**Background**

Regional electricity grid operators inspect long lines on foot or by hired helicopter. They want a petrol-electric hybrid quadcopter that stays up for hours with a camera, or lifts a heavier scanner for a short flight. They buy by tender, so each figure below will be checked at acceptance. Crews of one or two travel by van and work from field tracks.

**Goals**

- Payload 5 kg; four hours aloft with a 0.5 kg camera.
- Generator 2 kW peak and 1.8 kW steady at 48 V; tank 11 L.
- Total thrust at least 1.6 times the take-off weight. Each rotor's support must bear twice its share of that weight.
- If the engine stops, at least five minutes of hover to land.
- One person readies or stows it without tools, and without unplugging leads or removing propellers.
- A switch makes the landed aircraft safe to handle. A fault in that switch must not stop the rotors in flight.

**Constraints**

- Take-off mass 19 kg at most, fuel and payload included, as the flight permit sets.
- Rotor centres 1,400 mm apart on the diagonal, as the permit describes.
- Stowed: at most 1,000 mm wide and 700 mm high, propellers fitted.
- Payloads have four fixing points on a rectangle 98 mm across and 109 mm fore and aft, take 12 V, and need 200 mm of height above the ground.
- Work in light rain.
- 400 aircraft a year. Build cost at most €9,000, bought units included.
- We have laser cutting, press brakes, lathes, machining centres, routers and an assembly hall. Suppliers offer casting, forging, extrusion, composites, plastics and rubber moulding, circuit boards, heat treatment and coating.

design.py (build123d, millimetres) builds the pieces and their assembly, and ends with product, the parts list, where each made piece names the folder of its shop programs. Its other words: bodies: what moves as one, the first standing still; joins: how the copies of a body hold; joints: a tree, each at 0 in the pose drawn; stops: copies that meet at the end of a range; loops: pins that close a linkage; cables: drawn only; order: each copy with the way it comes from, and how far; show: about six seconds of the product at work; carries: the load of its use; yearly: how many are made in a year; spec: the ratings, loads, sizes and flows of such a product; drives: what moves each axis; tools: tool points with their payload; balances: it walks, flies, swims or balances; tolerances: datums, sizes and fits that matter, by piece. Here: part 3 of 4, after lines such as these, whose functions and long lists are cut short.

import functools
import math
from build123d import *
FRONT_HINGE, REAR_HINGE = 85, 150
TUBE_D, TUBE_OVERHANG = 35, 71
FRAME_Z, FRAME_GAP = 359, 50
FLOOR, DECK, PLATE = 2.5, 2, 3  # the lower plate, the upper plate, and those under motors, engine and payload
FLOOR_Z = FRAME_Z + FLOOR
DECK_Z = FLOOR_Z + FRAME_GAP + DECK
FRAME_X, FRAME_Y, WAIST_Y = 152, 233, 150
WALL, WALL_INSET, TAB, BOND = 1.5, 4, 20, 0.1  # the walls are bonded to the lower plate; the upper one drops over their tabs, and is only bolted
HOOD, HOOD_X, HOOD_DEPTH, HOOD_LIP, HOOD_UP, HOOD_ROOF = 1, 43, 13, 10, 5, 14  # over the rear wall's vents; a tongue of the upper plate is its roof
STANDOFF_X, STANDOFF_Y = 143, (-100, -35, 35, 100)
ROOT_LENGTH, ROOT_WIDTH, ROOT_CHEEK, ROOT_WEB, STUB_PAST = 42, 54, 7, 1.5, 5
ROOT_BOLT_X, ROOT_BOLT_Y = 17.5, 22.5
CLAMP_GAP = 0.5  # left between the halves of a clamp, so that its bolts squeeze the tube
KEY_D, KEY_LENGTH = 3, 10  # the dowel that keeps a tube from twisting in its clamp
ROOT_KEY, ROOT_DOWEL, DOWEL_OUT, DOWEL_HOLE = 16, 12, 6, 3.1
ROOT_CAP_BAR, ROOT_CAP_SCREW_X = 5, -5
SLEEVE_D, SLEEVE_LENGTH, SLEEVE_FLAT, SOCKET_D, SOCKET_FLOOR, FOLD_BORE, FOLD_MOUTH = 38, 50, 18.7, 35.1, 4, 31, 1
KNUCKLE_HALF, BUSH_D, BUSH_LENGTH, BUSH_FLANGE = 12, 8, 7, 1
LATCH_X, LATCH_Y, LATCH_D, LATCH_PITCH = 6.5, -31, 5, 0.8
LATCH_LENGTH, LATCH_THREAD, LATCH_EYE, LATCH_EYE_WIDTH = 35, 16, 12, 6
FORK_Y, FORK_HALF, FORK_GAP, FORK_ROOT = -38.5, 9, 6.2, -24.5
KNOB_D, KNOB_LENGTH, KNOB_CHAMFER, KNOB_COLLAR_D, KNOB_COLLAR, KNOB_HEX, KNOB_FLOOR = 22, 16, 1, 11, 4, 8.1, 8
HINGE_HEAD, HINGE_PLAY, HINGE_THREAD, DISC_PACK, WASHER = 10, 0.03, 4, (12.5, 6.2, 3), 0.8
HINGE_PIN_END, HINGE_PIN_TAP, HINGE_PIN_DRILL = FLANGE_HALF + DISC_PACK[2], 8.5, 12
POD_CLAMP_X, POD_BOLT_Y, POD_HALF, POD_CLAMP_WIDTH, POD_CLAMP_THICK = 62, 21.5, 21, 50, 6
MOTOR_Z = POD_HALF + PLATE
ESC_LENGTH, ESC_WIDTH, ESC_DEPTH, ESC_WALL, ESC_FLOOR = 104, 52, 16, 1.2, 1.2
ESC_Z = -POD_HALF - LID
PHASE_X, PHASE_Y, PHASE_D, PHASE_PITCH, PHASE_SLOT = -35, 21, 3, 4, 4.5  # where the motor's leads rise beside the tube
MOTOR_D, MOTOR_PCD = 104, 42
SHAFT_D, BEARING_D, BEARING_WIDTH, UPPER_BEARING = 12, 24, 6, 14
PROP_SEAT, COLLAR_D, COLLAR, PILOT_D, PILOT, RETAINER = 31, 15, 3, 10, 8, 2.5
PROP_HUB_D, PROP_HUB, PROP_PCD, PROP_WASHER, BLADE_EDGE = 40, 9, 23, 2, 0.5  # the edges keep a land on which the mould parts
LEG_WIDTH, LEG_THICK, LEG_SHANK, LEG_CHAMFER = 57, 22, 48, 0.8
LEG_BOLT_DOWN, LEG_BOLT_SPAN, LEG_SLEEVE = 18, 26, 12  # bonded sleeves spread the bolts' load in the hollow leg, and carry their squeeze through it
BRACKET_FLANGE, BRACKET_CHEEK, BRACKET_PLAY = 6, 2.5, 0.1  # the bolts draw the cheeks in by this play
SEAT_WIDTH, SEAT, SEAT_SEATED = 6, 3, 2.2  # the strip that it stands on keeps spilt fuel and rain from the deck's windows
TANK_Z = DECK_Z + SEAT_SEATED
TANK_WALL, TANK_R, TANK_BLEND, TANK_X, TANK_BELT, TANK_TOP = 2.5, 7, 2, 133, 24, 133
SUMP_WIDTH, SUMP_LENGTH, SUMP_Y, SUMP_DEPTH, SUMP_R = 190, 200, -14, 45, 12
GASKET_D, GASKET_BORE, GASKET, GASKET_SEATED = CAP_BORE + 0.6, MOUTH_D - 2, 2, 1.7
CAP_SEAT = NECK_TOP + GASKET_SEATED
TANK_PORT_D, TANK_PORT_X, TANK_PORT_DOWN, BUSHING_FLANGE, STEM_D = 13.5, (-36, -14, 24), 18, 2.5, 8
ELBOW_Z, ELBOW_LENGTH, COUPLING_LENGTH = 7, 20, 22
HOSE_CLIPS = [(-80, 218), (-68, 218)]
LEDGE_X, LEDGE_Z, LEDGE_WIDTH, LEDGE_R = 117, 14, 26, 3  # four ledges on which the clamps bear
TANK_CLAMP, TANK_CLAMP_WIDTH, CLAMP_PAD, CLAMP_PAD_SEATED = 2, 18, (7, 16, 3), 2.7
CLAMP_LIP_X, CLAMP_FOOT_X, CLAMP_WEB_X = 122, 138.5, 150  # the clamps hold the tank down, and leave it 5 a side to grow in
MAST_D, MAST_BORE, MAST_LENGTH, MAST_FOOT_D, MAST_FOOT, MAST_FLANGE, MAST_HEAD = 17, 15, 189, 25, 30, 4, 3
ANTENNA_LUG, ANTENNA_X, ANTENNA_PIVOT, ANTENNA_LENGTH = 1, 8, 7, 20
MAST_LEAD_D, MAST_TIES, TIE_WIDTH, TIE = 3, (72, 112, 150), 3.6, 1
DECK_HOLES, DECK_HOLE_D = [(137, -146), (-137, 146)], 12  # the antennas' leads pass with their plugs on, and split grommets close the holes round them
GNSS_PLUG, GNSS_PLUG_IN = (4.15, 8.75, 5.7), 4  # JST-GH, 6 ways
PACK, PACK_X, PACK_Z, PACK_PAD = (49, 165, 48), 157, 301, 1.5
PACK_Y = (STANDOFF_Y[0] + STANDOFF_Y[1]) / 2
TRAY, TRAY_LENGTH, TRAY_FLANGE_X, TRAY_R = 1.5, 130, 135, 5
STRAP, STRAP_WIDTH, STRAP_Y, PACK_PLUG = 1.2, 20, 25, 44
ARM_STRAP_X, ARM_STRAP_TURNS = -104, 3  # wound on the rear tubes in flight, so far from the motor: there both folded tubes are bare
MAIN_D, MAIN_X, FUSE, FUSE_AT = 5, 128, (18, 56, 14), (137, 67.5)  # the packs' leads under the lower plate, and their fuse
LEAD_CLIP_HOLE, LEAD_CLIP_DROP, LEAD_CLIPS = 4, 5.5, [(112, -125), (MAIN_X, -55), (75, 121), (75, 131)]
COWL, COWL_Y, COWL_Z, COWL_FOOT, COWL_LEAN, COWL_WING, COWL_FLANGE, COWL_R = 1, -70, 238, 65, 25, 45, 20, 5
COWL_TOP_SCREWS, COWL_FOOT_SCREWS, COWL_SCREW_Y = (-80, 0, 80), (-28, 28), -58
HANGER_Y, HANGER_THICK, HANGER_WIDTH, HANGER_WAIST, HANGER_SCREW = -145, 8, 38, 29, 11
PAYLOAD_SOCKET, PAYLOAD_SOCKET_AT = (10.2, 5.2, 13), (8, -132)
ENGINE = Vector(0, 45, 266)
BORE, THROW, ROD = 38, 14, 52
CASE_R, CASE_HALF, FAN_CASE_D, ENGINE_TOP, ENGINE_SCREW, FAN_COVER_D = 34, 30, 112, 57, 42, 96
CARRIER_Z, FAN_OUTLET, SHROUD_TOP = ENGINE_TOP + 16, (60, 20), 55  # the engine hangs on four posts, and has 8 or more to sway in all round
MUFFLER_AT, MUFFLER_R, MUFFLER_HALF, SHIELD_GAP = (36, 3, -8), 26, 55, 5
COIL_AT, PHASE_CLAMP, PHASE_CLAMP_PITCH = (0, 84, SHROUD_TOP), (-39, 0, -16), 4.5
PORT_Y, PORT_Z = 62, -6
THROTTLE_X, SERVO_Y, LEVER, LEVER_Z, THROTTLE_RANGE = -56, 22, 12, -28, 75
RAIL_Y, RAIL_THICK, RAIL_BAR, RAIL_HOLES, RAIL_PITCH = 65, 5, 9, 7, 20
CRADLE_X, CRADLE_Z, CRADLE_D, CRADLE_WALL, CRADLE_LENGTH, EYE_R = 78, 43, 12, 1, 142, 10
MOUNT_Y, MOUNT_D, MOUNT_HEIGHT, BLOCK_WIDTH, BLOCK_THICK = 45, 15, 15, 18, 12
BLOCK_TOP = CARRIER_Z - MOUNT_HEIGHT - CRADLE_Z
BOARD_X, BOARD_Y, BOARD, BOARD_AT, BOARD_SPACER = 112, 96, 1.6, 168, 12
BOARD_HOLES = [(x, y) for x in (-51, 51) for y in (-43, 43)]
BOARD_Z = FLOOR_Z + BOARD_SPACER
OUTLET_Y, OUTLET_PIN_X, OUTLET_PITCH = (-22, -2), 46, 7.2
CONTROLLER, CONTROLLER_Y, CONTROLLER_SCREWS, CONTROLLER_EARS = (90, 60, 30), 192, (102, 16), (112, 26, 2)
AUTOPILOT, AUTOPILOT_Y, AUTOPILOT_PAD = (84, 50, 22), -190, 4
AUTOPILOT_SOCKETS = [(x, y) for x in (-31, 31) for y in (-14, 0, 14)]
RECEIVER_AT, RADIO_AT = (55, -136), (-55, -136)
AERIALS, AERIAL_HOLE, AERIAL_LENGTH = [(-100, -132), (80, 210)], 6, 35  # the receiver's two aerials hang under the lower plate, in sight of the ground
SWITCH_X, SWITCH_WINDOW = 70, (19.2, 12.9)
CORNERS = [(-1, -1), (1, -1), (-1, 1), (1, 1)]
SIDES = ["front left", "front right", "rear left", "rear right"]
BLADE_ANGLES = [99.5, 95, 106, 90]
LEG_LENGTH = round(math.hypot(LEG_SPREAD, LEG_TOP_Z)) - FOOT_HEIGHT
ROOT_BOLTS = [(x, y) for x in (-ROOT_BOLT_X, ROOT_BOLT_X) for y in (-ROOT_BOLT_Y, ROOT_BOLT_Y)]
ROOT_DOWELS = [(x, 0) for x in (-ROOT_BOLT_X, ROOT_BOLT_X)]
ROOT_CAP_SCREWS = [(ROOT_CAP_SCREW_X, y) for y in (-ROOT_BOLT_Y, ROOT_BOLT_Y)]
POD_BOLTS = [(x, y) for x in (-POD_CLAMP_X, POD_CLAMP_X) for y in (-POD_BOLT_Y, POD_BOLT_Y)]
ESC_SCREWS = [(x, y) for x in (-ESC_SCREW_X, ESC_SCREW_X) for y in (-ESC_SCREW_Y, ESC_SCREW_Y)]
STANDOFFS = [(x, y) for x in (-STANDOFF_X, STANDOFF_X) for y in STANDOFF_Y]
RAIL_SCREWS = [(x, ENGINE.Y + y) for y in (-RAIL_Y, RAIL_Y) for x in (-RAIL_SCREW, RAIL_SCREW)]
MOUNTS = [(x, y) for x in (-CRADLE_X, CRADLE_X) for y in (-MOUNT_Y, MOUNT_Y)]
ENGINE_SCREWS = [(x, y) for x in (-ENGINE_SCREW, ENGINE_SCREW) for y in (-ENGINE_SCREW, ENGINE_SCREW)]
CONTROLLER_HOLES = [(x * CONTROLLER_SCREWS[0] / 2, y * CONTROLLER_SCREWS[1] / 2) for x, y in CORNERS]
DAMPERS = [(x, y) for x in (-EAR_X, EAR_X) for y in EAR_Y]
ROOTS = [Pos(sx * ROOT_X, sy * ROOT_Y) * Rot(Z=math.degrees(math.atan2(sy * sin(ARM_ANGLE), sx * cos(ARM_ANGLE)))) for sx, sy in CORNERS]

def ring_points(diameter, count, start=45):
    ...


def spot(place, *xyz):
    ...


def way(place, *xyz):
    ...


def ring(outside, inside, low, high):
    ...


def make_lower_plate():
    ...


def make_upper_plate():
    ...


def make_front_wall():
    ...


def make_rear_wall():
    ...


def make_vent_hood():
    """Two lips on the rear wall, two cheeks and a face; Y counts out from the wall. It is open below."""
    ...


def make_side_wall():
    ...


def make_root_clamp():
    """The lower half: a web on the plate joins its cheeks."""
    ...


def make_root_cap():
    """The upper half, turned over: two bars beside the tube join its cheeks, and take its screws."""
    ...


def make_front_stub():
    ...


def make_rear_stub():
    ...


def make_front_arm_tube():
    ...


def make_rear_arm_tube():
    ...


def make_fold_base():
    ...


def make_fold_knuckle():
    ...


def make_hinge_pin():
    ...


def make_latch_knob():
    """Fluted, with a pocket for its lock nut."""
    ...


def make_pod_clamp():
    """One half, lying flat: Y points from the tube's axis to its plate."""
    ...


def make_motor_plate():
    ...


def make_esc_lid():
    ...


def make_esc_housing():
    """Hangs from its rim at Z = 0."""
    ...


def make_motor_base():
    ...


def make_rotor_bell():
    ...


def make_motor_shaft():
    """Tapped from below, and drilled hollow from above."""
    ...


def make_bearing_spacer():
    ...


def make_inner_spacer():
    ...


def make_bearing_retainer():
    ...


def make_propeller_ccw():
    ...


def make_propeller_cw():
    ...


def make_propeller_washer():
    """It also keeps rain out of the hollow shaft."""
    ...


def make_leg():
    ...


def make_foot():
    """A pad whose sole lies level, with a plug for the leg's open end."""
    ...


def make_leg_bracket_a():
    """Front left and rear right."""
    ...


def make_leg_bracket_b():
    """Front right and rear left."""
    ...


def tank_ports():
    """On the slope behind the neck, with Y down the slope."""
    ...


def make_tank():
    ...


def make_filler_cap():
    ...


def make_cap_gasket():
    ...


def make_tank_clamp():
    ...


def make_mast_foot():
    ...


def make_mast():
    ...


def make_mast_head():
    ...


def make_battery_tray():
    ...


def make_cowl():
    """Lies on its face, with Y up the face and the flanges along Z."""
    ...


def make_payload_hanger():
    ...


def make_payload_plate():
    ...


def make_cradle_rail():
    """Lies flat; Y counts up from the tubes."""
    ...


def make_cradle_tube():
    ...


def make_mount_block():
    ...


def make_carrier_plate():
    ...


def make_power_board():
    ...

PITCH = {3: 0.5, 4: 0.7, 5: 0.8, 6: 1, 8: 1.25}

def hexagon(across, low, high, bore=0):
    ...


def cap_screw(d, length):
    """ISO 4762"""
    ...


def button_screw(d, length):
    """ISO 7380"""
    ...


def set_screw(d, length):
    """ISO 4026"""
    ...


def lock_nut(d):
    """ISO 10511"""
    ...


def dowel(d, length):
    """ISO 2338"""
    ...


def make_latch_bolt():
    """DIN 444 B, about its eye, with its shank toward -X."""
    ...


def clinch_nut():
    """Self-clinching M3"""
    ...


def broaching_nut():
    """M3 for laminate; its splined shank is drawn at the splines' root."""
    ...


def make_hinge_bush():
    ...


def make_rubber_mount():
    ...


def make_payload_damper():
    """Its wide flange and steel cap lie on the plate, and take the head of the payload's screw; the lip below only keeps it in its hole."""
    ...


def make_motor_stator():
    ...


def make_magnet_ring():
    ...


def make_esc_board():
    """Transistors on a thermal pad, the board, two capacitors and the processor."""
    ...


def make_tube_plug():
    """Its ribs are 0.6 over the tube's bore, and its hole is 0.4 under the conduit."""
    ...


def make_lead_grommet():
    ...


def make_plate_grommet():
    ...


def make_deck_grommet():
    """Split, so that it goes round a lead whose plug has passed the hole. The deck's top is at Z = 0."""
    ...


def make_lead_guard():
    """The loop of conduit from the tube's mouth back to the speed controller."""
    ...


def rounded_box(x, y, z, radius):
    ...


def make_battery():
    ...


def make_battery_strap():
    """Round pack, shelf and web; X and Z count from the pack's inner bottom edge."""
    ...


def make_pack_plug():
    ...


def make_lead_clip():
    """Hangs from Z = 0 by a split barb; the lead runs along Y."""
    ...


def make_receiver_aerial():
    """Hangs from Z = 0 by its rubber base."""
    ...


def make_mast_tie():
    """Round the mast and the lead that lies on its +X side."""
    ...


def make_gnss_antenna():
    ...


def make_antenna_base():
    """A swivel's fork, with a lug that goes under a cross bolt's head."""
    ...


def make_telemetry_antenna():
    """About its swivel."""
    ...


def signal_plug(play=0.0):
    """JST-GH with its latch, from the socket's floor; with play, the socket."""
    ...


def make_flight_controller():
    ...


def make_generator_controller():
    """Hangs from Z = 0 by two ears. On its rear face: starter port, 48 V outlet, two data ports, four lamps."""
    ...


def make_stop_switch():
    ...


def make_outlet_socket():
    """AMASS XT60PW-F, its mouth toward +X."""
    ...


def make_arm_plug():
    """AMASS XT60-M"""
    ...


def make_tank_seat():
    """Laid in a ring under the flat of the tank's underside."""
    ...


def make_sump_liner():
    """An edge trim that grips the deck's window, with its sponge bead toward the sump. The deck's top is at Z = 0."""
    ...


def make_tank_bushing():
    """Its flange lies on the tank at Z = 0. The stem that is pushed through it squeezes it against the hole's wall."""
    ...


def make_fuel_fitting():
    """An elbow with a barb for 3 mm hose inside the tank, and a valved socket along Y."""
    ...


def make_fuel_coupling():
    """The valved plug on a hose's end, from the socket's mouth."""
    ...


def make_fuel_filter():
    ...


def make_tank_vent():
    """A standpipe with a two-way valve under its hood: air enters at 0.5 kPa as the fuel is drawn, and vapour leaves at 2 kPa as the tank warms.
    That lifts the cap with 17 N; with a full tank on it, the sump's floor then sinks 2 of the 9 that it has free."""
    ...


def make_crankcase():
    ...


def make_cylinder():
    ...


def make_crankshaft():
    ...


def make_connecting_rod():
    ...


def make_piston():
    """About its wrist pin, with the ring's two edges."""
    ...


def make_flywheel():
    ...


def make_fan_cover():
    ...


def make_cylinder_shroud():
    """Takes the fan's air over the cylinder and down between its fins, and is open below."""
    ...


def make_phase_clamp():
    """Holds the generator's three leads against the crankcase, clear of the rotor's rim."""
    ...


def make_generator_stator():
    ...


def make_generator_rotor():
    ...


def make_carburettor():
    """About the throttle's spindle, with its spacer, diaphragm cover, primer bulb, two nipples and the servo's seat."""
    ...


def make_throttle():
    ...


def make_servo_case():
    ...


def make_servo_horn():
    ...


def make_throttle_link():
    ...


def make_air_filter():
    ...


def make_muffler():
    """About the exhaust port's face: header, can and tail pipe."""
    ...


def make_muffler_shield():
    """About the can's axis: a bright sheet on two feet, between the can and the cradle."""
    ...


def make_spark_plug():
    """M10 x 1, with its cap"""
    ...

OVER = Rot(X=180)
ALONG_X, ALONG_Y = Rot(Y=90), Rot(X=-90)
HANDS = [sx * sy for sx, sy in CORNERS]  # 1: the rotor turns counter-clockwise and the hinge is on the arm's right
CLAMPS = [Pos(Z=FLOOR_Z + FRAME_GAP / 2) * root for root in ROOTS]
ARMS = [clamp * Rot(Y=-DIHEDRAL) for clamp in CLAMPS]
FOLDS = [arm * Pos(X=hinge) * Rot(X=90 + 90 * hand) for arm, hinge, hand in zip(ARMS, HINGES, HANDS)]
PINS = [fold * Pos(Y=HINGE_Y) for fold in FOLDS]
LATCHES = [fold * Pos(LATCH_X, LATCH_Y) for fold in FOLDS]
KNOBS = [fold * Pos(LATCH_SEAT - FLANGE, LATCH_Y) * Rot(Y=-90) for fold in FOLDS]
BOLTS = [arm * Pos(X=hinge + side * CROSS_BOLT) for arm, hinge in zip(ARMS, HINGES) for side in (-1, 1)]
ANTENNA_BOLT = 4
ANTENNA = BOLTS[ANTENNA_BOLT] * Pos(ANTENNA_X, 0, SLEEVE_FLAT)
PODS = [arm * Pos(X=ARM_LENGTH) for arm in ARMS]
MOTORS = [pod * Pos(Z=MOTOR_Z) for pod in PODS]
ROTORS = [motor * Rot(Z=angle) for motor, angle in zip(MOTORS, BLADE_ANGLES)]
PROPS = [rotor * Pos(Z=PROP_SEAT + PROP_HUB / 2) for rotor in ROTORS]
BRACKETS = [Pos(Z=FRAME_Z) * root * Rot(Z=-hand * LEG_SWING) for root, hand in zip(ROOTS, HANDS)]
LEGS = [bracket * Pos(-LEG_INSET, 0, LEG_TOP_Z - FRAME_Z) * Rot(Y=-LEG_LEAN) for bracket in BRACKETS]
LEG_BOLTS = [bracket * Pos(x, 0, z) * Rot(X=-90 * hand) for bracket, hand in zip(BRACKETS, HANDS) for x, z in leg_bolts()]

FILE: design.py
MAST = Pos(Z=DECK_Z) * ROOTS[1] * Pos(Y=-ROOT_BOLT_Y)
SIDE_PLACES = [Pos(Y=PACK_Y) * Rot(Z=180), Pos(Y=PACK_Y)]
TANK_CLAMPS = [Pos(x, y, DECK_Z) * Rot(Z=180 * (x < 0)) for x, y in STANDOFFS if abs(y) == STANDOFF_Y[-1]]
TANK_PORTS = [Pos(Z=TANK_Z) * port for port in tank_ports()]
*FITTINGS, TANK_VENT = [port * Pos(Z=BUSHING_FLANGE) for port in TANK_PORTS]
COUPLINGS = [fitting * Pos(0, ELBOW_LENGTH, ELBOW_Z) * ALONG_Y for fitting in FITTINGS]
MAST_LEAD = Pos(MAST.position)
AUTOPILOT_TOP = FLOOR_Z + AUTOPILOT_PAD + AUTOPILOT[2] - 8
GNSS_SOCKET = Pos(Y=AUTOPILOT_Y) * Pos(*AUTOPILOT_SOCKETS[-1], AUTOPILOT_TOP - GNSS_PLUG_IN)
CAP_Z = TANK_Z + CAP_SEAT
GEN = Pos(ENGINE)
THROTTLE, SERVO = (GEN * Pos(THROTTLE_X, y, LEVER_Z) * Rot(Z=180 - THROTTLE_RANGE / 2) for y in (PORT_Y, SERVO_Y))
OUTLETS = [Pos(sx * BOARD_X / 2, BOARD_AT + OUTLET_Y[sy > 0], BOARD_Z + BOARD) * Rot(Z=90 - 90 * sx) for sx, sy in CORNERS]
SWITCH = Pos(SWITCH_X, FRAME_Y - WALL_INSET + WALL / 2, FLOOR_Z + FRAME_GAP / 2) * ALONG_Y
MAIN_Z = FRAME_Z - LEAD_CLIP_DROP
PACK_PLUGS = [Pos(-128, -160, 319) * ALONG_X, Pos(84, -150, 252) * Rot(Y=80), Pos(-112, -152, 346) * ALONG_X]
PACK_FUSE = Pos(*FUSE_AT, FRAME_Z - FUSE[2] / 2)
FILTER = Pos(TANK_PORT_X[0], -40, TANK_Z - SUMP_DEPTH + TANK_WALL + 7) * ALONG_Y
MUFFLER = GEN * Pos(32, PORT_Y, PORT_Z)

if __name__ == "__main__":
    m3x6, m3x8, m3x10, m4x8, m4x12, m4x35 = (button_screw(*size) for size in ((3, 6), (3, 8), (3, 10), (4, 8), (4, 12), (4, 35)))
    m3x16, m3x40, m3x45, m3x55, m4x65, m5x12 = (cap_screw(*size) for size in ((3, 16), (3, 40), (3, 45), (3, 55), (4, 65), (5, 12)))
    m3_nut, m4_nut, m5_nut, m4_washer, m3_set, m4_set = lock_nut(3), lock_nut(4), lock_nut(5), ring(9, 4.3, 0, WASHER), set_screw(3, 4), set_screw(4, 5)
    key, latch_pin, discs, bush = dowel(KEY_D, KEY_LENGTH), dowel(LATCH_D, 2 * FORK_HALF), ring(*DISC_PACK[:2], 0, DISC_PACK[2]), make_hinge_bush()
    standoff, board_spacer = hexagon(5.5, 0, FRAME_GAP, 3), hexagon(5.5, 0, BOARD_SPACER, 3)
    inner_ring, outer_ring, inner_spacer = ring(15.8, SHAFT_D, 0, BEARING_WIDTH), ring(BEARING_D, 16.4, 0, BEARING_WIDTH), make_inner_spacer()
    crank_inner, crank_outer, crank_seal = ring(17.1, 12, -4, 4), ring(28, 17.7, -4, 4), ring(22.2, 11, -3, 3)
    side_wall, root_clamp, front_stub, rear_stub, front_tube, rear_tube = make_side_wall(), make_root_clamp(), make_front_stub(), make_rear_stub(), make_front_arm_tube(), make_rear_arm_tube()
    root_cap, root_key, root_dowel, deck_grommet = make_root_cap(), dowel(KEY_D, ROOT_KEY), dowel(KEY_D, ROOT_DOWEL), make_deck_grommet()
    fold_base, knuckle, hinge_pin, latch_bolt, knob = make_fold_base(), make_fold_knuckle(), make_hinge_pin(), make_latch_bolt(), make_latch_knob()
    pod_clamp, motor_plate, lid, housing, esc, plug, guard = make_pod_clamp(), make_motor_plate(), make_esc_lid(), make_esc_housing(), make_esc_board(), make_tube_plug(), make_lead_guard()
    base, stator, magnets, bell, shaft = make_motor_base(), make_motor_stator(), make_magnet_ring(), make_rotor_bell(), make_motor_shaft()
    spacer, retainer, prop_washer = make_bearing_spacer(), make_bearing_retainer(), make_propeller_washer()
    leg, foot, bracket_a, bracket_b = make_leg(), make_foot(), make_leg_bracket_a(), make_leg_bracket_b()
    tank_clamp, fitting, tray, pack, strap, pack_plug = make_tank_clamp(), make_fuel_fitting(), make_battery_tray(), make_battery(), make_battery_strap(), make_pack_plug()
    rail, cradle_tube, block, mount, damper = make_cradle_rail(), make_cradle_tube(), make_mount_block(), make_rubber_mount(), make_payload_damper()
    socket, arm_plug, lid_grommet, pad = make_outlet_socket(), make_arm_plug(), make_lead_grommet(), rounded_box(PACK[0] - 4, TRAY_LENGTH - 6, PACK_PAD, 4)
    leg_sleeve, clamp_pad, lead_clip, press_nut = ring(LEG_SLEEVE, 4.2, -LEG_THICK / 2, LEG_THICK / 2), rounded_box(*CLAMP_PAD, 1), make_lead_clip(), clinch_nut()
    plate_grommet, bushing, coupling, aerial, tie, laminate_nut = make_plate_grommet(), make_tank_bushing(), make_fuel_coupling(), make_receiver_aerial(), make_mast_tie(), broaching_nut()
    deck_bolts = [root * Pos(x, y, DECK_Z) for root in ROOTS for x, y in ROOT_BOLTS if root is not ROOTS[1] or y > 0]
    wall_z, stub_start = FLOOR_Z + FRAME_GAP / 2, Pos(X=-ROOT_LENGTH / 2 - STUB_PAST)
    on_tube = Plane.YZ.location
    arm_strap = ring(TUBE_D + 2 * ARM_STRAP_TURNS * STRAP, TUBE_D, -STRAP_WIDTH / 2, STRAP_WIDTH / 2)

    assembly = Compound(children=[
        Pos(Z=FRAME_Z) * make_lower_plate(),  # Lower plate-1
        Pos(Z=DECK_Z - DECK) * make_upper_plate(),  # Upper plate-1
        Pos(0, WALL_INSET - FRAME_Y, wall_z) * Rot(X=90) * make_front_wall(),  # Front wall-1
        Pos(0, FRAME_Y - WALL_INSET, wall_z) * Rot(X=90) * make_rear_wall(),  # Rear wall-1
        *[Pos(s * (FRAME_X - WALL_INSET), 0, wall_z) * on_tube * side_wall for s in (-1, 1)],  # Side wall
        Pos(0, FRAME_Y - WALL_INSET + WALL / 2, FLOOR_Z + HOOD_UP) * make_vent_hood(),  # Vent hood-1
        *[Pos(x, y, FLOOR_Z) * standoff for x, y in STANDOFFS],  # Standoff
        *[Pos(x, y, FRAME_Z - TRAY * (y < 0)) * OVER * m3x10 for x, y in STANDOFFS],  # Floor screw
        *[Pos(x, y, DECK_Z + TANK_CLAMP * (abs(y) == STANDOFF_Y[-1])) * m3x10 for x, y in STANDOFFS],  # Deck screw
        *[clamp * root_clamp for clamp in CLAMPS],  # Root clamp
        *[clamp * Pos(*ROOT_DOWELS[0], -FRAME_GAP / 2 - DOWEL_OUT) * root_key for clamp in CLAMPS],  # Root key
        *[clamp * Pos(*ROOT_DOWELS[1], -FRAME_GAP / 2 - DOWEL_OUT) * root_dowel for clamp in CLAMPS],  # Root dowel
        *[clamp * Pos(Z=ROOT_WEB - FRAME_GAP / 2) * m4x12 for clamp in CLAMPS],  # Root screw
        *[clamp * Rot(Y=180) * root_cap for clamp in CLAMPS],  # Root cap
        *[clamp * Pos(x, y, CLAMP_GAP / 2 + ROOT_CAP_BAR) * m3x40 for clamp in CLAMPS for x, y in ROOT_CAP_SCREWS],  # Root cap screw
        *[place * m4_washer for place in deck_bolts],  # Root washer
        *[place * Pos(Z=WASHER) * m4x65 for place in deck_bolts],  # Root bolt

        *[arm * stub_start * front_stub for arm in ARMS[:2]],  # Front stub
        *[arm * stub_start * rear_stub for arm in ARMS[2:]],  # Rear stub
        *[arm * Pos(X=FRONT_HINGE + SOCKET_FLOOR) * front_tube for arm in ARMS[:2]],  # Front arm tube
        *[arm * Pos(X=REAR_HINGE + SOCKET_FLOOR) * rear_tube for arm in ARMS[2:]],  # Rear arm tube
        *[fold * fold_base for fold in FOLDS],  # Fold base
        *[fold * knuckle for fold in FOLDS],  # Fold knuckle
        *[pin * Rot(X=turn) * Pos(Z=KNUCKLE_HALF) * bush for pin in PINS for turn in (0, 180)],  # Hinge bush
        *[pin * hinge_pin for pin in PINS],  # Hinge pin
        *[pin * Pos(Z=-HINGE_PIN_END) * discs for pin in PINS],  # Hinge disc pack
        *[pin * OVER * Pos(Z=HINGE_PIN_END) * m4_washer for pin in PINS],  # Hinge washer
        *[pin * OVER * Pos(Z=HINGE_PIN_END + WASHER) * m4x8 for pin in PINS],  # Hinge screw
        *[place * latch_bolt for place in LATCHES],  # Latch bolt
        *[place * Pos(Z=-FORK_HALF) * latch_pin for place in LATCHES],  # Latch pin
        *[place * knob for place in KNOBS],  # Latch knob

        *[place * Pos(Z=KNOB_FLOOR) * m5_nut for place in KNOBS],  # Latch nut
        *[bolt * Pos(Z=SLEEVE_FLAT + ANTENNA_LUG * (k == ANTENNA_BOLT)) * m3x45 for k, bolt in enumerate(BOLTS)],  # Cross bolt
        ANTENNA * make_antenna_base(),  # Antenna base-1
        ANTENNA * Pos(Z=ANTENNA_PIVOT) * make_telemetry_antenna(),  # Telemetry antenna-1
        *[bolt * OVER * Pos(Z=SLEEVE_FLAT) * m3_nut for bolt in BOLTS],  # Cross nut

        *[pod * Pos(X=x) * Rot(X=turn) * on_tube * pod_clamp for pod in PODS for turn in (0, 180) for x in (-POD_CLAMP_X, POD_CLAMP_X)],  # Pod clamp
        *[pod * Pos(-POD_CLAMP_X, 0, -POD_HALF) * key for pod in PODS],  # Pod dowel
        *[pod * Pos(Z=POD_HALF) * motor_plate for pod in PODS],  # Motor plate
        *[pod * Pos(x, y, MOTOR_Z) * m3x55 for pod in PODS for x, y in POD_BOLTS],  # Pod bolt
        *[pod * Pos(x, y, ESC_Z) * OVER * m3_nut for pod in PODS for x, y in POD_BOLTS],  # Pod nut
        *[pod * Pos(Z=ESC_Z) * lid for pod in PODS],  # ESC lid
        *[pod * Pos(PHASE_X, PHASE_Y, ESC_Z) * lid_grommet for pod in PODS],  # Lead grommet
        *[pod * Pos(PHASE_X, PHASE_Y, POD_HALF) * plate_grommet for pod in PODS],  # Plate grommet
        *[pod * Pos(Z=ESC_Z) * housing for pod in PODS],  # ESC housing
        *[pod * Pos(Z=ESC_Z - ESC_DEPTH + ESC_FLOOR) * esc for pod in PODS],  # ESC board
        *[pod * Pos(x, y, -POD_HALF) * m3x6 for pod in PODS for x, y in ESC_SCREWS],  # ESC screw
        *[pod * Pos(X=TUBE_OVERHANG) * ALONG_X * plug for pod in PODS],  # Tube plug
        *[pod * guard for pod in PODS],  # Lead guard
        *[pod * Pos(X=ARM_STRAP_X) * ALONG_X * arm_strap for pod in PODS[2:]],  # Arm strap
        *[motor * base for motor in MOTORS],  # Motor base
        *[motor * Pos(x, y, -PLATE) * OVER * m4x8 for motor in MOTORS for x, y in ring_points(MOTOR_PCD, 4)],  # Motor screw
        *[motor * stator for motor in MOTORS],  # Motor stator
        *[motor * Pos(Z=z) * outer_ring for motor in MOTORS for z in (0, UPPER_BEARING)],  # Motor bearing outer ring
        *[motor * Pos(Z=z) * inner_ring for motor in MOTORS for z in (0, UPPER_BEARING)],  # Motor bearing inner ring
        *[motor * Pos(Z=BEARING_WIDTH) * spacer for motor in MOTORS],  # Bearing spacer
        *[rotor * Pos(Z=BEARING_WIDTH) * inner_spacer for rotor in ROTORS],  # Inner spacer
        *[rotor * bell for rotor in ROTORS],  # Rotor bell
        *[rotor * magnets for rotor in ROTORS],  # Magnet ring
        *[rotor * shaft for rotor in ROTORS],  # Motor shaft
        *[rotor * OVER * retainer for rotor in ROTORS],  # Bearing retainer
        *[rotor * OVER * Pos(Z=RETAINER) * m4x8 for rotor in ROTORS],  # Retainer screw
        *[prop * make_propeller_ccw() for prop, hand in zip(PROPS, HANDS) if hand > 0],  # Propeller CCW
        *[prop * make_propeller_cw() for prop, hand in zip(PROPS, HANDS) if hand < 0],  # Propeller CW
        *[prop * Pos(Z=PROP_HUB / 2) * prop_washer for prop in PROPS],  # Propeller washer
        *[prop * Pos(x, y, PROP_HUB / 2 + PROP_WASHER) * m3x16 for prop in PROPS for x, y in ring_points(PROP_PCD, 4)],  # Propeller screw

        *[place * bracket_a for place, hand in zip(BRACKETS, HANDS) if hand > 0],  # Leg bracket A
        *[place * bracket_b for place, hand in zip(BRACKETS, HANDS) if hand < 0],  # Leg bracket B
        *[place * leg for place in LEGS],  # Leg
        *[place * Pos(Z=-LEG_LENGTH) * foot for place in LEGS],  # Foot
        *[bolt * leg_sleeve for bolt in LEG_BOLTS],  # Leg sleeve
        *[bolt * Pos(Z=LEG_THICK / 2 + BRACKET_CHEEK) * m4x35 for bolt in LEG_BOLTS],  # Leg bolt
        *[bolt * OVER * Pos(Z=LEG_THICK / 2 + BRACKET_CHEEK) * m4_nut for bolt in LEG_BOLTS],  # Leg nut

        Pos(Z=DECK_Z) * make_tank_seat(),  # Tank seat-1
        Pos(Z=DECK_Z) * make_sump_liner(),  # Sump liner-1
        Pos(Z=TANK_Z) * make_tank(),  # Tank-1
        Pos(Z=CAP_Z) * make_filler_cap(),  # Filler cap-1
        Pos(Z=CAP_Z - GASKET) * make_cap_gasket(),  # Cap gasket-1
        *[place * bushing for place in TANK_PORTS],  # Tank bushing
        TANK_VENT * make_tank_vent(),  # Tank vent-1
        *[place * fitting for place in FITTINGS],  # Fuel fitting
        *[place * coupling for place in COUPLINGS],  # Fuel coupling
        *[Pos(x, y, FRAME_Z) * lead_clip for x, y in HOSE_CLIPS],  # Hose clip
        FILTER * make_fuel_filter(),  # Fuel filter-1
        *[place * tank_clamp for place in TANK_CLAMPS],  # Tank clamp
        *[place * Pos(CLAMP_LIP_X + CLAMP_PAD[0] / 2 - STANDOFF_X, 0, SEAT_SEATED + LEDGE_Z + CLAMP_PAD_SEATED) * OVER * clamp_pad for place in TANK_CLAMPS],  # Clamp pad
        MAST * make_mast_foot(),  # Mast foot-1
        *[MAST * Pos(s * ROOT_BOLT_X, 0, MAST_FLANGE) * m4x65 for s in (-1, 1)],  # Mast bolt
        MAST * Pos(Z=MAST_FLANGE) * make_mast(),  # Mast-1
        MAST * Pos(Z=MAST_FLANGE + MAST_LENGTH) * make_mast_head(),  # Mast head-1
        MAST * Pos(Z=MAST_FLANGE + MAST_LENGTH + MAST_HEAD) * make_gnss_antenna(),  # GNSS antenna-1
        *[MAST_LEAD * Pos(Z=z) * tie for z in MAST_TIES],  # Mast tie
        *[Pos(x, y, DECK_Z) * deck_grommet for x, y in DECK_HOLES],  # Deck grommet
        GNSS_SOCKET * signal_plug(),  # GNSS plug-1

        *[side * Pos(Z=FRAME_Z) * tray for side in SIDE_PLACES],  # Battery tray
        *[side * place * pad for side in SIDE_PLACES for place in (Pos(PACK_X + PACK[0] / 2, 0, PACK_Z - PACK_PAD), Pos(PACK_X - PACK_PAD, 0, PACK_Z + PACK[2] / 2) * ALONG_X)],  # Battery pad
        *[side * Pos(PACK_X + PACK[0] / 2, 0, PACK_Z) * pack for side in SIDE_PLACES],  # Battery
        *[side * Pos(PACK_X, s * STRAP_Y, PACK_Z) * strap for side in SIDE_PLACES for s in (-1, 1)],  # Battery strap
        *[place * pack_plug for place in PACK_PLUGS],  # Pack plug
        PACK_FUSE * Pos(Z=-FUSE[2] / 2) * rounded_box(*FUSE, 4),  # Pack fuse-1
        *[Pos(x, y, FRAME_Z) * Rot(Z=90 * (y > 0)) * lead_clip for x, y in LEAD_CLIPS],  # Lead clip
        Pos(0, COWL_Y, COWL_Z) * Rot(Z=180) * Rot(X=90) * make_cowl(),  # Cowl-1
        *[Pos(x, COWL_SCREW_Y, z) * m3x10 for z, row in ((FLOOR_Z, COWL_TOP_SCREWS), (COWL_Z + COWL, COWL_FOOT_SCREWS)) for x in row],  # Cowl screw
        *[Pos(x, COWL_SCREW_Y, COWL_Z - PLATE) * OVER * m3_nut for x in COWL_FOOT_SCREWS],  # Cowl nut
        *[Pos(x, COWL_SCREW_Y, FRAME_Z - COWL) * OVER * press_nut for x in COWL_TOP_SCREWS],  # Cowl clinch nut
        Pos(0, HANGER_Y, COWL_Z) * Rot(Z=180) * Rot(X=90) * make_payload_hanger(),  # Payload hanger-1
        Pos(Z=COWL_Z - PLATE) * make_payload_plate(),  # Payload plate-1
        *[Pos(s * HANGER_SCREW, HANGER_Y, z) * Rot(X=turn) * m4x12 for z, turn in ((FLOOR_Z, 0), (COWL_Z - PLATE, 180)) for s in (-1, 1)],  # Hanger screw
        Pos(*PAYLOAD_SOCKET_AT, COWL_Z - PLATE - 6) * rounded_box(*PAYLOAD_SOCKET, 2.25),  # Payload socket-1
        *[Pos(x, y, COWL_Z - PLATE) * damper for x, y in DAMPERS],  # Payload damper

        *[GEN * Pos(0, s * RAIL_Y, CRADLE_Z) * Rot(X=90) * rail for s in (-1, 1)],  # Cradle rail
        *[Pos(x, y, FLOOR_Z) * m3x8 for x, y in RAIL_SCREWS],  # Rail screw
        *[GEN * Pos(s * CRADLE_X, 0, CRADLE_Z) * ALONG_Y * cradle_tube for s in (-1, 1)],  # Cradle tube
        *[GEN * Pos(sx * CRADLE_X, sy * RAIL_Y, CRADLE_Z - EYE_R) * OVER * m3_set for sx, sy in CORNERS],  # Rail set screw
        *[GEN * Pos(x, y, CRADLE_Z) * Rot(X=90) * block for x, y in MOUNTS],  # Mount block
        *[GEN * Pos(x, y, CRADLE_Z - EYE_R - 1) * OVER * m4_set for x, y in MOUNTS],  # Block set screw
        *[GEN * Pos(x, y, CRADLE_Z + BLOCK_TOP) * mount for x, y in MOUNTS],  # Rubber mount
        *[GEN * Pos(x, y, CARRIER_Z + PLATE) * m4x8 for x, y in MOUNTS],  # Mount screw
        GEN * Pos(Z=CARRIER_Z) * make_carrier_plate(),  # Carrier plate-1
        *[GEN * Pos(x, y, CARRIER_Z + PLATE) * m5x12 for x, y in ENGINE_SCREWS],  # Engine screw
        GEN * make_crankcase(),  # Crankcase-1
        GEN * make_cylinder(),  # Cylinder-1
        GEN * make_crankshaft(),  # Crankshaft-1
        *[GEN * Pos(Z=s * 17) * crank_outer for s in (-1, 1)],  # Crank bearing outer ring
        *[GEN * Pos(Z=s * 17) * crank_inner for s in (-1, 1)],  # Crank bearing inner ring
        *[GEN * Pos(Z=s * 24) * crank_seal for s in (-1, 1)],  # Crank seal
        GEN * Pos(Y=THROW) * make_connecting_rod(),  # Connecting rod-1
        GEN * Pos(Y=THROW + ROD) * make_piston(),  # Piston-1
        GEN * make_flywheel(),  # Fan flywheel-1
        GEN * Pos(Z=ENGINE_TOP) * make_fan_cover(),  # Fan cover-1
        GEN * make_cylinder_shroud(),  # Cylinder shroud-1
        GEN * make_generator_stator(),  # Generator stator-1
        GEN * make_generator_rotor(),  # Generator rotor-1
        GEN * Pos(THROTTLE_X, PORT_Y, PORT_Z) * make_carburettor(),  # Carburettor-1
        GEN * Pos(THROTTLE_X - 15, PORT_Y, PORT_Z) * Rot(Y=-90) * make_air_filter(),  # Air filter-1
        MUFFLER * make_muffler(),  # Muffler-1
        MUFFLER * Pos(MUFFLER_AT) * make_muffler_shield(),  # Muffler shield-1
        GEN * make_phase_clamp(),  # Phase clamp-1
        GEN * Pos(Y=THROW + ROD + 30) * ALONG_Y * make_spark_plug(),  # Spark plug-1
        GEN * Pos(COIL_AT) * rounded_box(30, 26, 14, 4),  # Ignition coil-1
        GEN * Pos(0, -49, CASE_HALF + 3) * rounded_box(12, 7, 9, 1),  # Hall sensor-1
        THROTTLE * make_throttle(),  # Throttle-1
        GEN * Pos(THROTTLE_X, SERVO_Y, LEVER_Z) * make_servo_case(),  # Throttle servo-1
        SERVO * make_servo_horn(),  # Servo horn-1
        Pos(spot(SERVO, LEVER, 0, 0)) * Pos(Y=(PORT_Y - SERVO_Y) / 2) * make_throttle_link(),  # Throttle link-1
        Pos(0, CONTROLLER_Y, FRAME_Z) * make_generator_controller(),  # Generator controller-1
        *[Pos(x, CONTROLLER_Y + y, FLOOR_Z) * laminate_nut for x, y in CONTROLLER_HOLES],  # Controller nut
        *[Pos(x, CONTROLLER_Y + y, FRAME_Z - CONTROLLER_EARS[2]) * OVER * m3x8 for x, y in CONTROLLER_HOLES],  # Controller screw

        Pos(0, BOARD_AT, BOARD_Z) * make_power_board(),  # Power board-1
        *[Pos(x, BOARD_AT + y, FLOOR_Z) * board_spacer for x, y in BOARD_HOLES],  # Board spacer
        *[Pos(x, BOARD_AT + y, FRAME_Z) * OVER * m3x8 for x, y in BOARD_HOLES],  # Spacer screw
        *[Pos(x, BOARD_AT + y, BOARD_Z + BOARD) * m3x6 for x, y in BOARD_HOLES],  # Board screw
        *[outlet * socket for outlet in OUTLETS],  # Outlet socket
        *[outlet * arm_plug for outlet in OUTLETS],  # Arm plug
        Pos(0, AUTOPILOT_Y, FLOOR_Z) * rounded_box(AUTOPILOT[0] - 10, AUTOPILOT[1] - 10, AUTOPILOT_PAD, 3),  # Damping pad-1
        Pos(0, AUTOPILOT_Y, FLOOR_Z + AUTOPILOT_PAD) * make_flight_controller(),  # Flight controller-1
        Pos(*RECEIVER_AT, FLOOR_Z) * rounded_box(42, 24, 12, 2),  # Radio receiver-1
        *[Pos(x, y, FRAME_Z) * aerial for x, y in AERIALS],  # Receiver aerial
        Pos(*RADIO_AT, FLOOR_Z) * rounded_box(52, 28, 11, 2),  # Telemetry radio-1
        SWITCH * make_stop_switch(),  # Stop switch-1
    ])


# ---------------------------------------------------------------- the product

CARBON, ANODISED, STEEL = "#2b2f3a plastic", "#1d1d20 anodised", "stainless steel"
LAMINATE, PRESSED, ALLOY, SHEET, NYLON = "phenolic laminate", "bakelite", "aluminium 6061-T6", "aluminium 5052-H32", "PA6-GF30"
GENERATOR_SET = "hybrid generator set 48 V 2 kW: 32 cc two-stroke engine, starter-generator motor and throttle servo"
QUICK_COUPLING = "dry-break fuel coupling for 3 mm hose, valved on both sides, with FKM seals: push-in tank elbow and plug"
SWIVEL_ANTENNA = "stub antenna 900 MHz on a friction hinge, with M3 screw lug and coaxial lead"
GNSS_SET = "GNSS receiver and compass puck 5 V 0.5 W, with adhesive base, lead and 6-way JST-GH plug"
MOTOR_KIT = "frameless outrunner motor 9410, 36 slots 42 poles, 110 rpm/V, 48 V 1200 W"


def thread(d, start, end, male=False):
    return {"male": male, "d": d, "pitch": PITCH[d], "from": list(start), "to": list(end)}


def tapped(d, points, top, depth):
    return [thread(d, (x, y, top), (x, y, top - depth)) for x, y in points]


MADE = {
    "Lower plate": (LAMINATE, "#1f2024 plastic"), "Upper plate": (LAMINATE, "#1f2024 plastic"), "Front wall": (LAMINATE, "#1f2024 plastic"),
    "Vent hood": (SHEET, ANODISED), "Rear wall": (LAMINATE, "#1f2024 plastic"), "Side wall": (LAMINATE, "#1f2024 plastic"), "Root clamp": (ALLOY, ANODISED), "Root cap": (ALLOY, ANODISED),
    "Front stub": (LAMINATE, CARBON), "Rear stub": (LAMINATE, CARBON), "Front arm tube": (LAMINATE, CARBON), "Rear arm tube": (LAMINATE, CARBON),
    "Fold base": (ALLOY, "#2b2f3a anodised"), "Fold knuckle": (ALLOY, "#2b2f3a anodised"), "Hinge pin": ("stainless steel 420", STEEL),
    "Latch knob": ("aluminium 7075-T6", ANODISED), "Pod clamp": (ALLOY, ANODISED), "Motor plate": (LAMINATE, "#1f2024 plastic"), "ESC lid": (SHEET, ANODISED),
    "ESC housing": (ALLOY, ANODISED), "Motor base": (ALLOY, ANODISED), "Rotor bell": (ALLOY, ANODISED), "Motor shaft": ("stainless steel 420", STEEL),
    "Bearing spacer": (ALLOY, "aluminium"), "Inner spacer": (ALLOY, "aluminium"), "Bearing retainer": ("stainless steel 303", STEEL), "Propeller CCW": (PRESSED, "#8f96a5 plastic"),
    "Propeller CW": (PRESSED, "#8f96a5 plastic"), "Propeller washer": (SHEET, "aluminium"), "Leg bracket A": (ALLOY, ANODISED), "Leg bracket B": (ALLOY, ANODISED),
    "Leg": (NYLON, CARBON), "Foot": ("rubber NR", "black rubber"), "Tank": ("HDPE", "#e4eaf2 plastic"), "Filler cap": ("HDPE", "#f0c22a plastic"),
    "Cap gasket": ("rubber NBR", "black rubber"), "Tank clamp": (SHEET, ANODISED), "Mast foot": (ALLOY, ANODISED), "Mast": (LAMINATE, "#1f2024 plastic"),
    "Mast head": (ALLOY, ANODISED), "Battery tray": (SHEET, ANODISED), "Cowl": (SHEET, "#8d948c paint"), "Payload hanger": (ALLOY, ANODISED),
    "Payload plate": (LAMINATE, "#1f2024 plastic"), "Cradle rail": (ALLOY, ANODISED), "Cradle tube": (ALLOY, ANODISED), "Mount block": (ALLOY, ANODISED),
    "Carrier plate": (LAMINATE, "#1f2024 plastic"), "Power board": ("FR4", "green plastic")}
STANDARD = {
    "ISO7380 M3x6": ["Board screw", "ESC screw"], "ISO7380 M3x8": ["Spacer screw", "Rail screw", "Controller screw"], "ISO7380 M3x10": ["Floor screw", "Deck screw", "Cowl screw"],
    "ISO4762 M3x45": ["Cross bolt"], "ISO7380 M4x8": ["Motor screw", "Retainer screw", "Mount screw", "Hinge screw"], "ISO7380 M4x12": ["Hanger screw", "Root screw"],
    "ISO4762 M4x65": ["Root bolt", "Mast bolt"], "ISO4762 M3x40": ["Root cap screw"], "ISO2338 3x16": ["Root key"], "ISO2338 3x12": ["Root dowel"], "ISO10511 M5": ["Latch nut"],
    "ISO7380 M4x35": ["Leg bolt"], "ISO4762 M3x16": ["Propeller screw"], "ISO4762 M3x55": ["Pod bolt"], "ISO4762 M5x12": ["Engine screw"],
    "ISO4026 M3x4": ["Rail set screw"], "ISO4026 M4x5": ["Block set screw"], "ISO10511 M3": ["Cross nut", "Pod nut", "Cowl nut"], "ISO10511 M4": ["Leg nut"],
    "ISO7089 M4": ["Root washer", "Hinge washer"], "ISO2338 3x10": ["Pod dowel"], "ISO2338 5x18": ["Latch pin"], "SWITCH rocker": ["Stop switch"],
    "CLINCH M3": ["Cowl clinch nut"]}
MOTOR_BEARING = {"bought": "sealed ball bearing 6901-2RS, 12 x 24 x 6, greased for life", "material": "bearing steel 100Cr6", "finish": "steel"}
# name: what it is sold as, material, finish, grams
UNITS = {
    "Standoff": ("hexagon standoff M3 x 50, tapped both ends", ALLOY, "#b0201c paint", 2.6),
    "Board spacer": ("hexagon standoff M3 x 12, tapped through", ALLOY, "aluminium", 0.6),
    "Latch bolt": ("eye bolt DIN 444 B M5 x 35, A2", "stainless steel 304", STEEL, 8),
    "Hinge bush": ("flanged plain bush 6 x 8 x 8, glass-filled nylon, run dry", NYLON, "black plastic", 0.4),
    "Hinge disc pack": ("four disc springs DIN 2093 A 12.5, two nested pairs in series: 3.4 free, 1,300 N at 3", "stainless spring steel 301", STEEL, 2),
    "Controller nut": ("broaching nut KF2-M3 for laminate, in a 4.2 hole", "stainless steel 303", STEEL, 0.3),
    "Motor stator": (MOTOR_KIT, "copper", "copper", 185), "Magnet ring": (MOTOR_KIT, "mild steel S235", ANODISED, 115),
    "ESC board": ("potted sensorless speed controller board 48 V 80 A", "FR4", "green plastic", 40),
    "Tube plug": ("ribbed insert for tube 35 x 1, with an 11 mm cable hole", "TPE", "black rubber", 4),
    "Lead guard": ("flexible cable conduit 11 x 9, cut to length", "TPE", "black rubber", 5),
    "Lead grommet": ("oval cable grommet for a 12.5 x 4.5 slot in 1 mm sheet", "rubber EPDM", "black rubber", 0.3),
    "Deck grommet": ("split cable grommet for a 12 mm hole in 2 mm sheet, bore 3", "rubber EPDM", "black rubber", 0.8),
    "Plate grommet": ("oval cable grommet for a 12.5 x 4.5 slot in 3 mm sheet", "rubber EPDM", "black rubber", 0.3),
    "Receiver aerial": ("quarter-wave aerial 2.4 GHz with push-in rubber base and coaxial lead", "TPE", "black rubber", 3),
    "Mast tie": ("cable tie 3.6 x 100", "PA6", "black plastic", 0.3),
    "Antenna base": (SWIVEL_ANTENNA, "brass C360", "blackened steel", 2), "Telemetry antenna": (SWIVEL_ANTENNA, "ABS", "black plastic", 3),
    "Leg sleeve": ("round spacer 12 x 4.2 x 22", ALLOY, "aluminium", 5.9),
    "Clamp pad": ("self-adhesive NBR pad 7 x 16 x 3, 40 Shore A", "rubber NBR", "black rubber", 0.4),
    "Tank seat": ("self-adhesive closed-cell NBR sponge strip 6 x 3, cut to length", "foam", "black rubber", 3),
    "Sump liner": ("NBR edge trim for 2 mm sheet with a hollow sponge bead 7.5 high, cut to length", "foam", "black rubber", 23),
    "Tank bushing": ("fuel tank bushing for a 13.5 hole and an 8 mm stem", "rubber FKM", "black rubber", 1.5),
    "Tank vent": ("push-in hooded two-way tank breather with roll-over ball, 8 mm stem: in at 0.5 kPa, out at 2 kPa", "acetal (POM)", "black plastic", 2),
    "Fuel fitting": (QUICK_COUPLING, "acetal (POM)", "black plastic", 6), "Fuel coupling": (QUICK_COUPLING, "acetal (POM)", "black plastic", 3),
    "Hose clip": ("push-mount clip for a 5 mm hose and a 4 mm hole", "PA6", "black plastic", 0.6),
    "Fuel filter": ("weighted felt fuel filter for 3 mm hose", "brass C360", "brass", 15),
    "GNSS antenna": (GNSS_SET, "ASA", "white plastic", 42), "GNSS plug": (GNSS_SET, "PA6", "white plastic", 0.2),
    "Battery": ("LiPo pack 6S 22.2 V 5000 mAh 45C with protection and thermistor", "ABS", "#303236 plastic", 700),
    "Battery pad": ("self-adhesive anti-slip battery pad 45 x 124 x 1.5", "rubber CR", "black rubber", 9),
    "Battery strap": ("hook-and-loop strap 20 x 250 with buckle", "fabric", "#1a1a1a plastic", 4),
    "Arm strap": ("back-to-back hook-and-loop strap 20 x 360", "fabric", "#1a1a1a plastic", 4),
    "Pack plug": ("AS150 anti-spark plug pair, 150 A", "PA6", "#b8261c plastic", 12),
    "Pack fuse": ("holder with bolt-down fuse 58 V 80 A, slow, with adhesive base", "PA6", "black plastic", 24),
    "Lead clip": ("push-mount cable clip for a 5 mm lead and a 4 mm hole", "PA6", "black plastic", 0.6),
    "Payload socket": ("XT30U-F socket 15 A", "PA6", "yellow plastic", 1),
    "Payload damper": ("rubber damper grommet for an 8 mm hole, with a bonded 12 mm steel cap", "rubber NR", "black rubber", 1.4),
    "Rubber mount": ("silicone anti-vibration mount 15 x 15, M4 male and female", "silicone", "black rubber", 7),
    "Generator controller": ("generator controller with rectifier 48 V 2 kW", ALLOY, ANODISED, 280),
    "Outlet socket": ("XT60PW-F socket 60 A", "PA6", "yellow plastic", 4), "Arm plug": ("XT60-M plug 60 A", "PA6", "yellow plastic", 4),
    "Damping pad": ("self-adhesive damping foam pad 74 x 40 x 4", "foam", "grey plastic", 3),
    "Flight controller": ("flight controller 5 V 3 W with gyros, accelerometers and barometer", "ABS", "#d8601c plastic", 75),
    "Radio receiver": ("radio control receiver 2.4 GHz 5 V 0.5 W, with two aerial sockets and adhesive base", "ABS", "black plastic", 14),
    "Telemetry radio": ("telemetry radio 900 MHz 5 V 2 W, with adhesive base", "ABS", "black plastic", 22)}
# The generator set's pieces: material, finish, grams
ENGINE_PIECES = {
    "Crankcase": ("aluminium A380", "aluminium", 560), "Cylinder": ("aluminium A380", "aluminium", 340), "Crankshaft": ("alloy steel 42CrMo4", "steel", 280),
    "Crank bearing outer ring": ("bearing steel 100Cr6", "steel", 14), "Crank bearing inner ring": ("bearing steel 100Cr6", "steel", 7), "Crank seal": ("rubber FKM", "black rubber", 3),
    "Connecting rod": ("alloy steel 42CrMo4", "steel", 40), "Piston": ("aluminium A380", "aluminium", 48), "Fan flywheel": ("aluminium A380", "aluminium", 220),
    "Fan cover": (NYLON, "black plastic", 20), "Cylinder shroud": (NYLON, "black plastic", 30), "Generator stator": ("copper", "copper", 520),
    "Generator rotor": ("mild steel S235", ANODISED, 400), "Carburettor": ("aluminium A380", "aluminium", 125), "Air filter": (NYLON, "#b8261c plastic", 28),
    "Muffler": ("stainless steel 304", STEEL, 190), "Spark plug": ("mild steel S235", "black rubber", 45), "Ignition coil": ("PBT-GF30", "black plastic", 105),
    "Muffler shield": ("stainless steel 304", STEEL, 33), "Phase clamp": (NYLON, "black plastic", 3),
    "Hall sensor": ("PBT-GF30", "black plastic", 4), "Throttle": ("brass C360", "brass", 8), "Throttle servo": (NYLON, "black plastic", 22),
    "Servo horn": (ALLOY, "#b0201c paint", 2), "Throttle link": ("stainless steel 304", STEEL, 3)}
THREADS = {
    "Standoff": [thread(3, (0, 0, 0), (0, 0, 12)), thread(3, (0, 0, FRAME_GAP), (0, 0, FRAME_GAP - 12))],
    "Board spacer": [thread(3, (0, 0, 0), (0, 0, BOARD_SPACER))],
    "Latch bolt": [thread(LATCH_D, (LATCH_THREAD - LATCH_LENGTH, 0, 0), (-LATCH_LENGTH, 0, 0), male=True)],
    "Controller nut": tapped(3, [(0, 0)], 1.5, 3),
    "Rubber mount": [thread(4, (0, 0, 0), (0, 0, -6), male=True), *tapped(4, [(0, 0)], MOUNT_HEIGHT, 7)],
    "Crankcase": tapped(5, ENGINE_SCREWS, CARRIER_Z, 12)}

pieces = {name: {"folder": name.lower().replace(" ", "_"), "material": material, "finish": finish} for name, (material, finish) in MADE.items()}
pieces |= {name: {"bought": size} for size, names in STANDARD.items() for name in names}
pieces |= {name: {"bought": sold, "material": material, "finish": finish, "grams": grams} for name, (sold, material, finish, grams) in UNITS.items()}
pieces |= {name: {"bought": GENERATOR_SET, "material": material, "finish": finish, "grams": grams} for name, (material, finish, grams) in ENGINE_PIECES.items()}
pieces |= {name: MOTOR_BEARING for name in ("Motor bearing outer ring", "Motor bearing inner ring")}
for name, threads in THREADS.items():
    pieces[name]["threads"] = threads
pieces["Battery strap"]["flexible"] = True

PER_ARM = {"Root cap screw": 2, "Hinge bush": 2, "Cross bolt": 2, "Cross nut": 2, "Pod clamp": 4, "Pod bolt": 4, "Pod nut": 4, "ESC screw": 4, "Motor screw": 4,
           "Motor bearing outer ring": 2, "Motor bearing inner ring": 2, "Propeller screw": 4, "Leg sleeve": 2, "Leg bolt": 2, "Leg nut": 2}
ENGINE_COPIES = [f"{name}-{n + 1}" for name in ENGINE_PIECES for n in range(2 if name.startswith("Crank ") else 1)]
BELOW, ABOVE = (0, 0, -1), (0, 0, 1)
PORT_WAY = way(TANK_VENT, 0, 0, 1)


def every(name, count, first=1):
    return [f"{name}-{first + n}" for n in range(count)]


def arm_copies(k):
    """For the arm k: a function from pieces' names to that arm's copies of them."""
    end, twin = ("Front", "Rear")[k // 2], k // 2 + 1
    own = {"Stub": [f"{end} stub-{k % 2 + 1}"], "Tube": [f"{end} arm tube-{k % 2 + 1}"],
           "Propeller": [f"Propeller {'CCW' if HANDS[k] > 0 else 'CW'}-{twin}"], "Leg bracket": [f"Leg bracket {'A' if HANDS[k] > 0 else 'B'}-{twin}"]}
    return lambda *names: [copy for name in names for copy in own.get(name) or every(name, PER_ARM.get(name, 1), PER_ARM.get(name, 1) * k + 1)]


def put(copies, coming=None, travel=0):
    step = {"put": [copies] if isinstance(copies, str) else copies}
    return step | {"from": coming, "travel": travel} if coming else step


def blades_at(k, angle):
    """The turn of the rotor k that sets its blades at an angle to its arm, toward the hinge."""
    return {f"{SIDES[k]} rotor": (-angle - HANDS[k] * BLADE_ANGLES[k]) % 180}


def all_four(joint, value):
    return {f"{side} {joint}": value for side in SIDES}


def both(end, joint, value):
    return {f"{end} {side} {joint}": value for side in ("left", "right")}


def front_blades(angle):
    return blades_at(0, angle) | blades_at(1, angle)


def lead(d, finish, *points):
    """A cable through (body, place, direction) points."""
    return {"d": d, "finish": finish, "through": [[body, list(at), list(Vector(heading).normalized())] for body, at, heading in points]}


bodies, joins, joints, stops, drives, arm_groups, leg_steps, arm_steps, rotor_steps = {"frame": []}, [], [], [], [], [], [], [], []
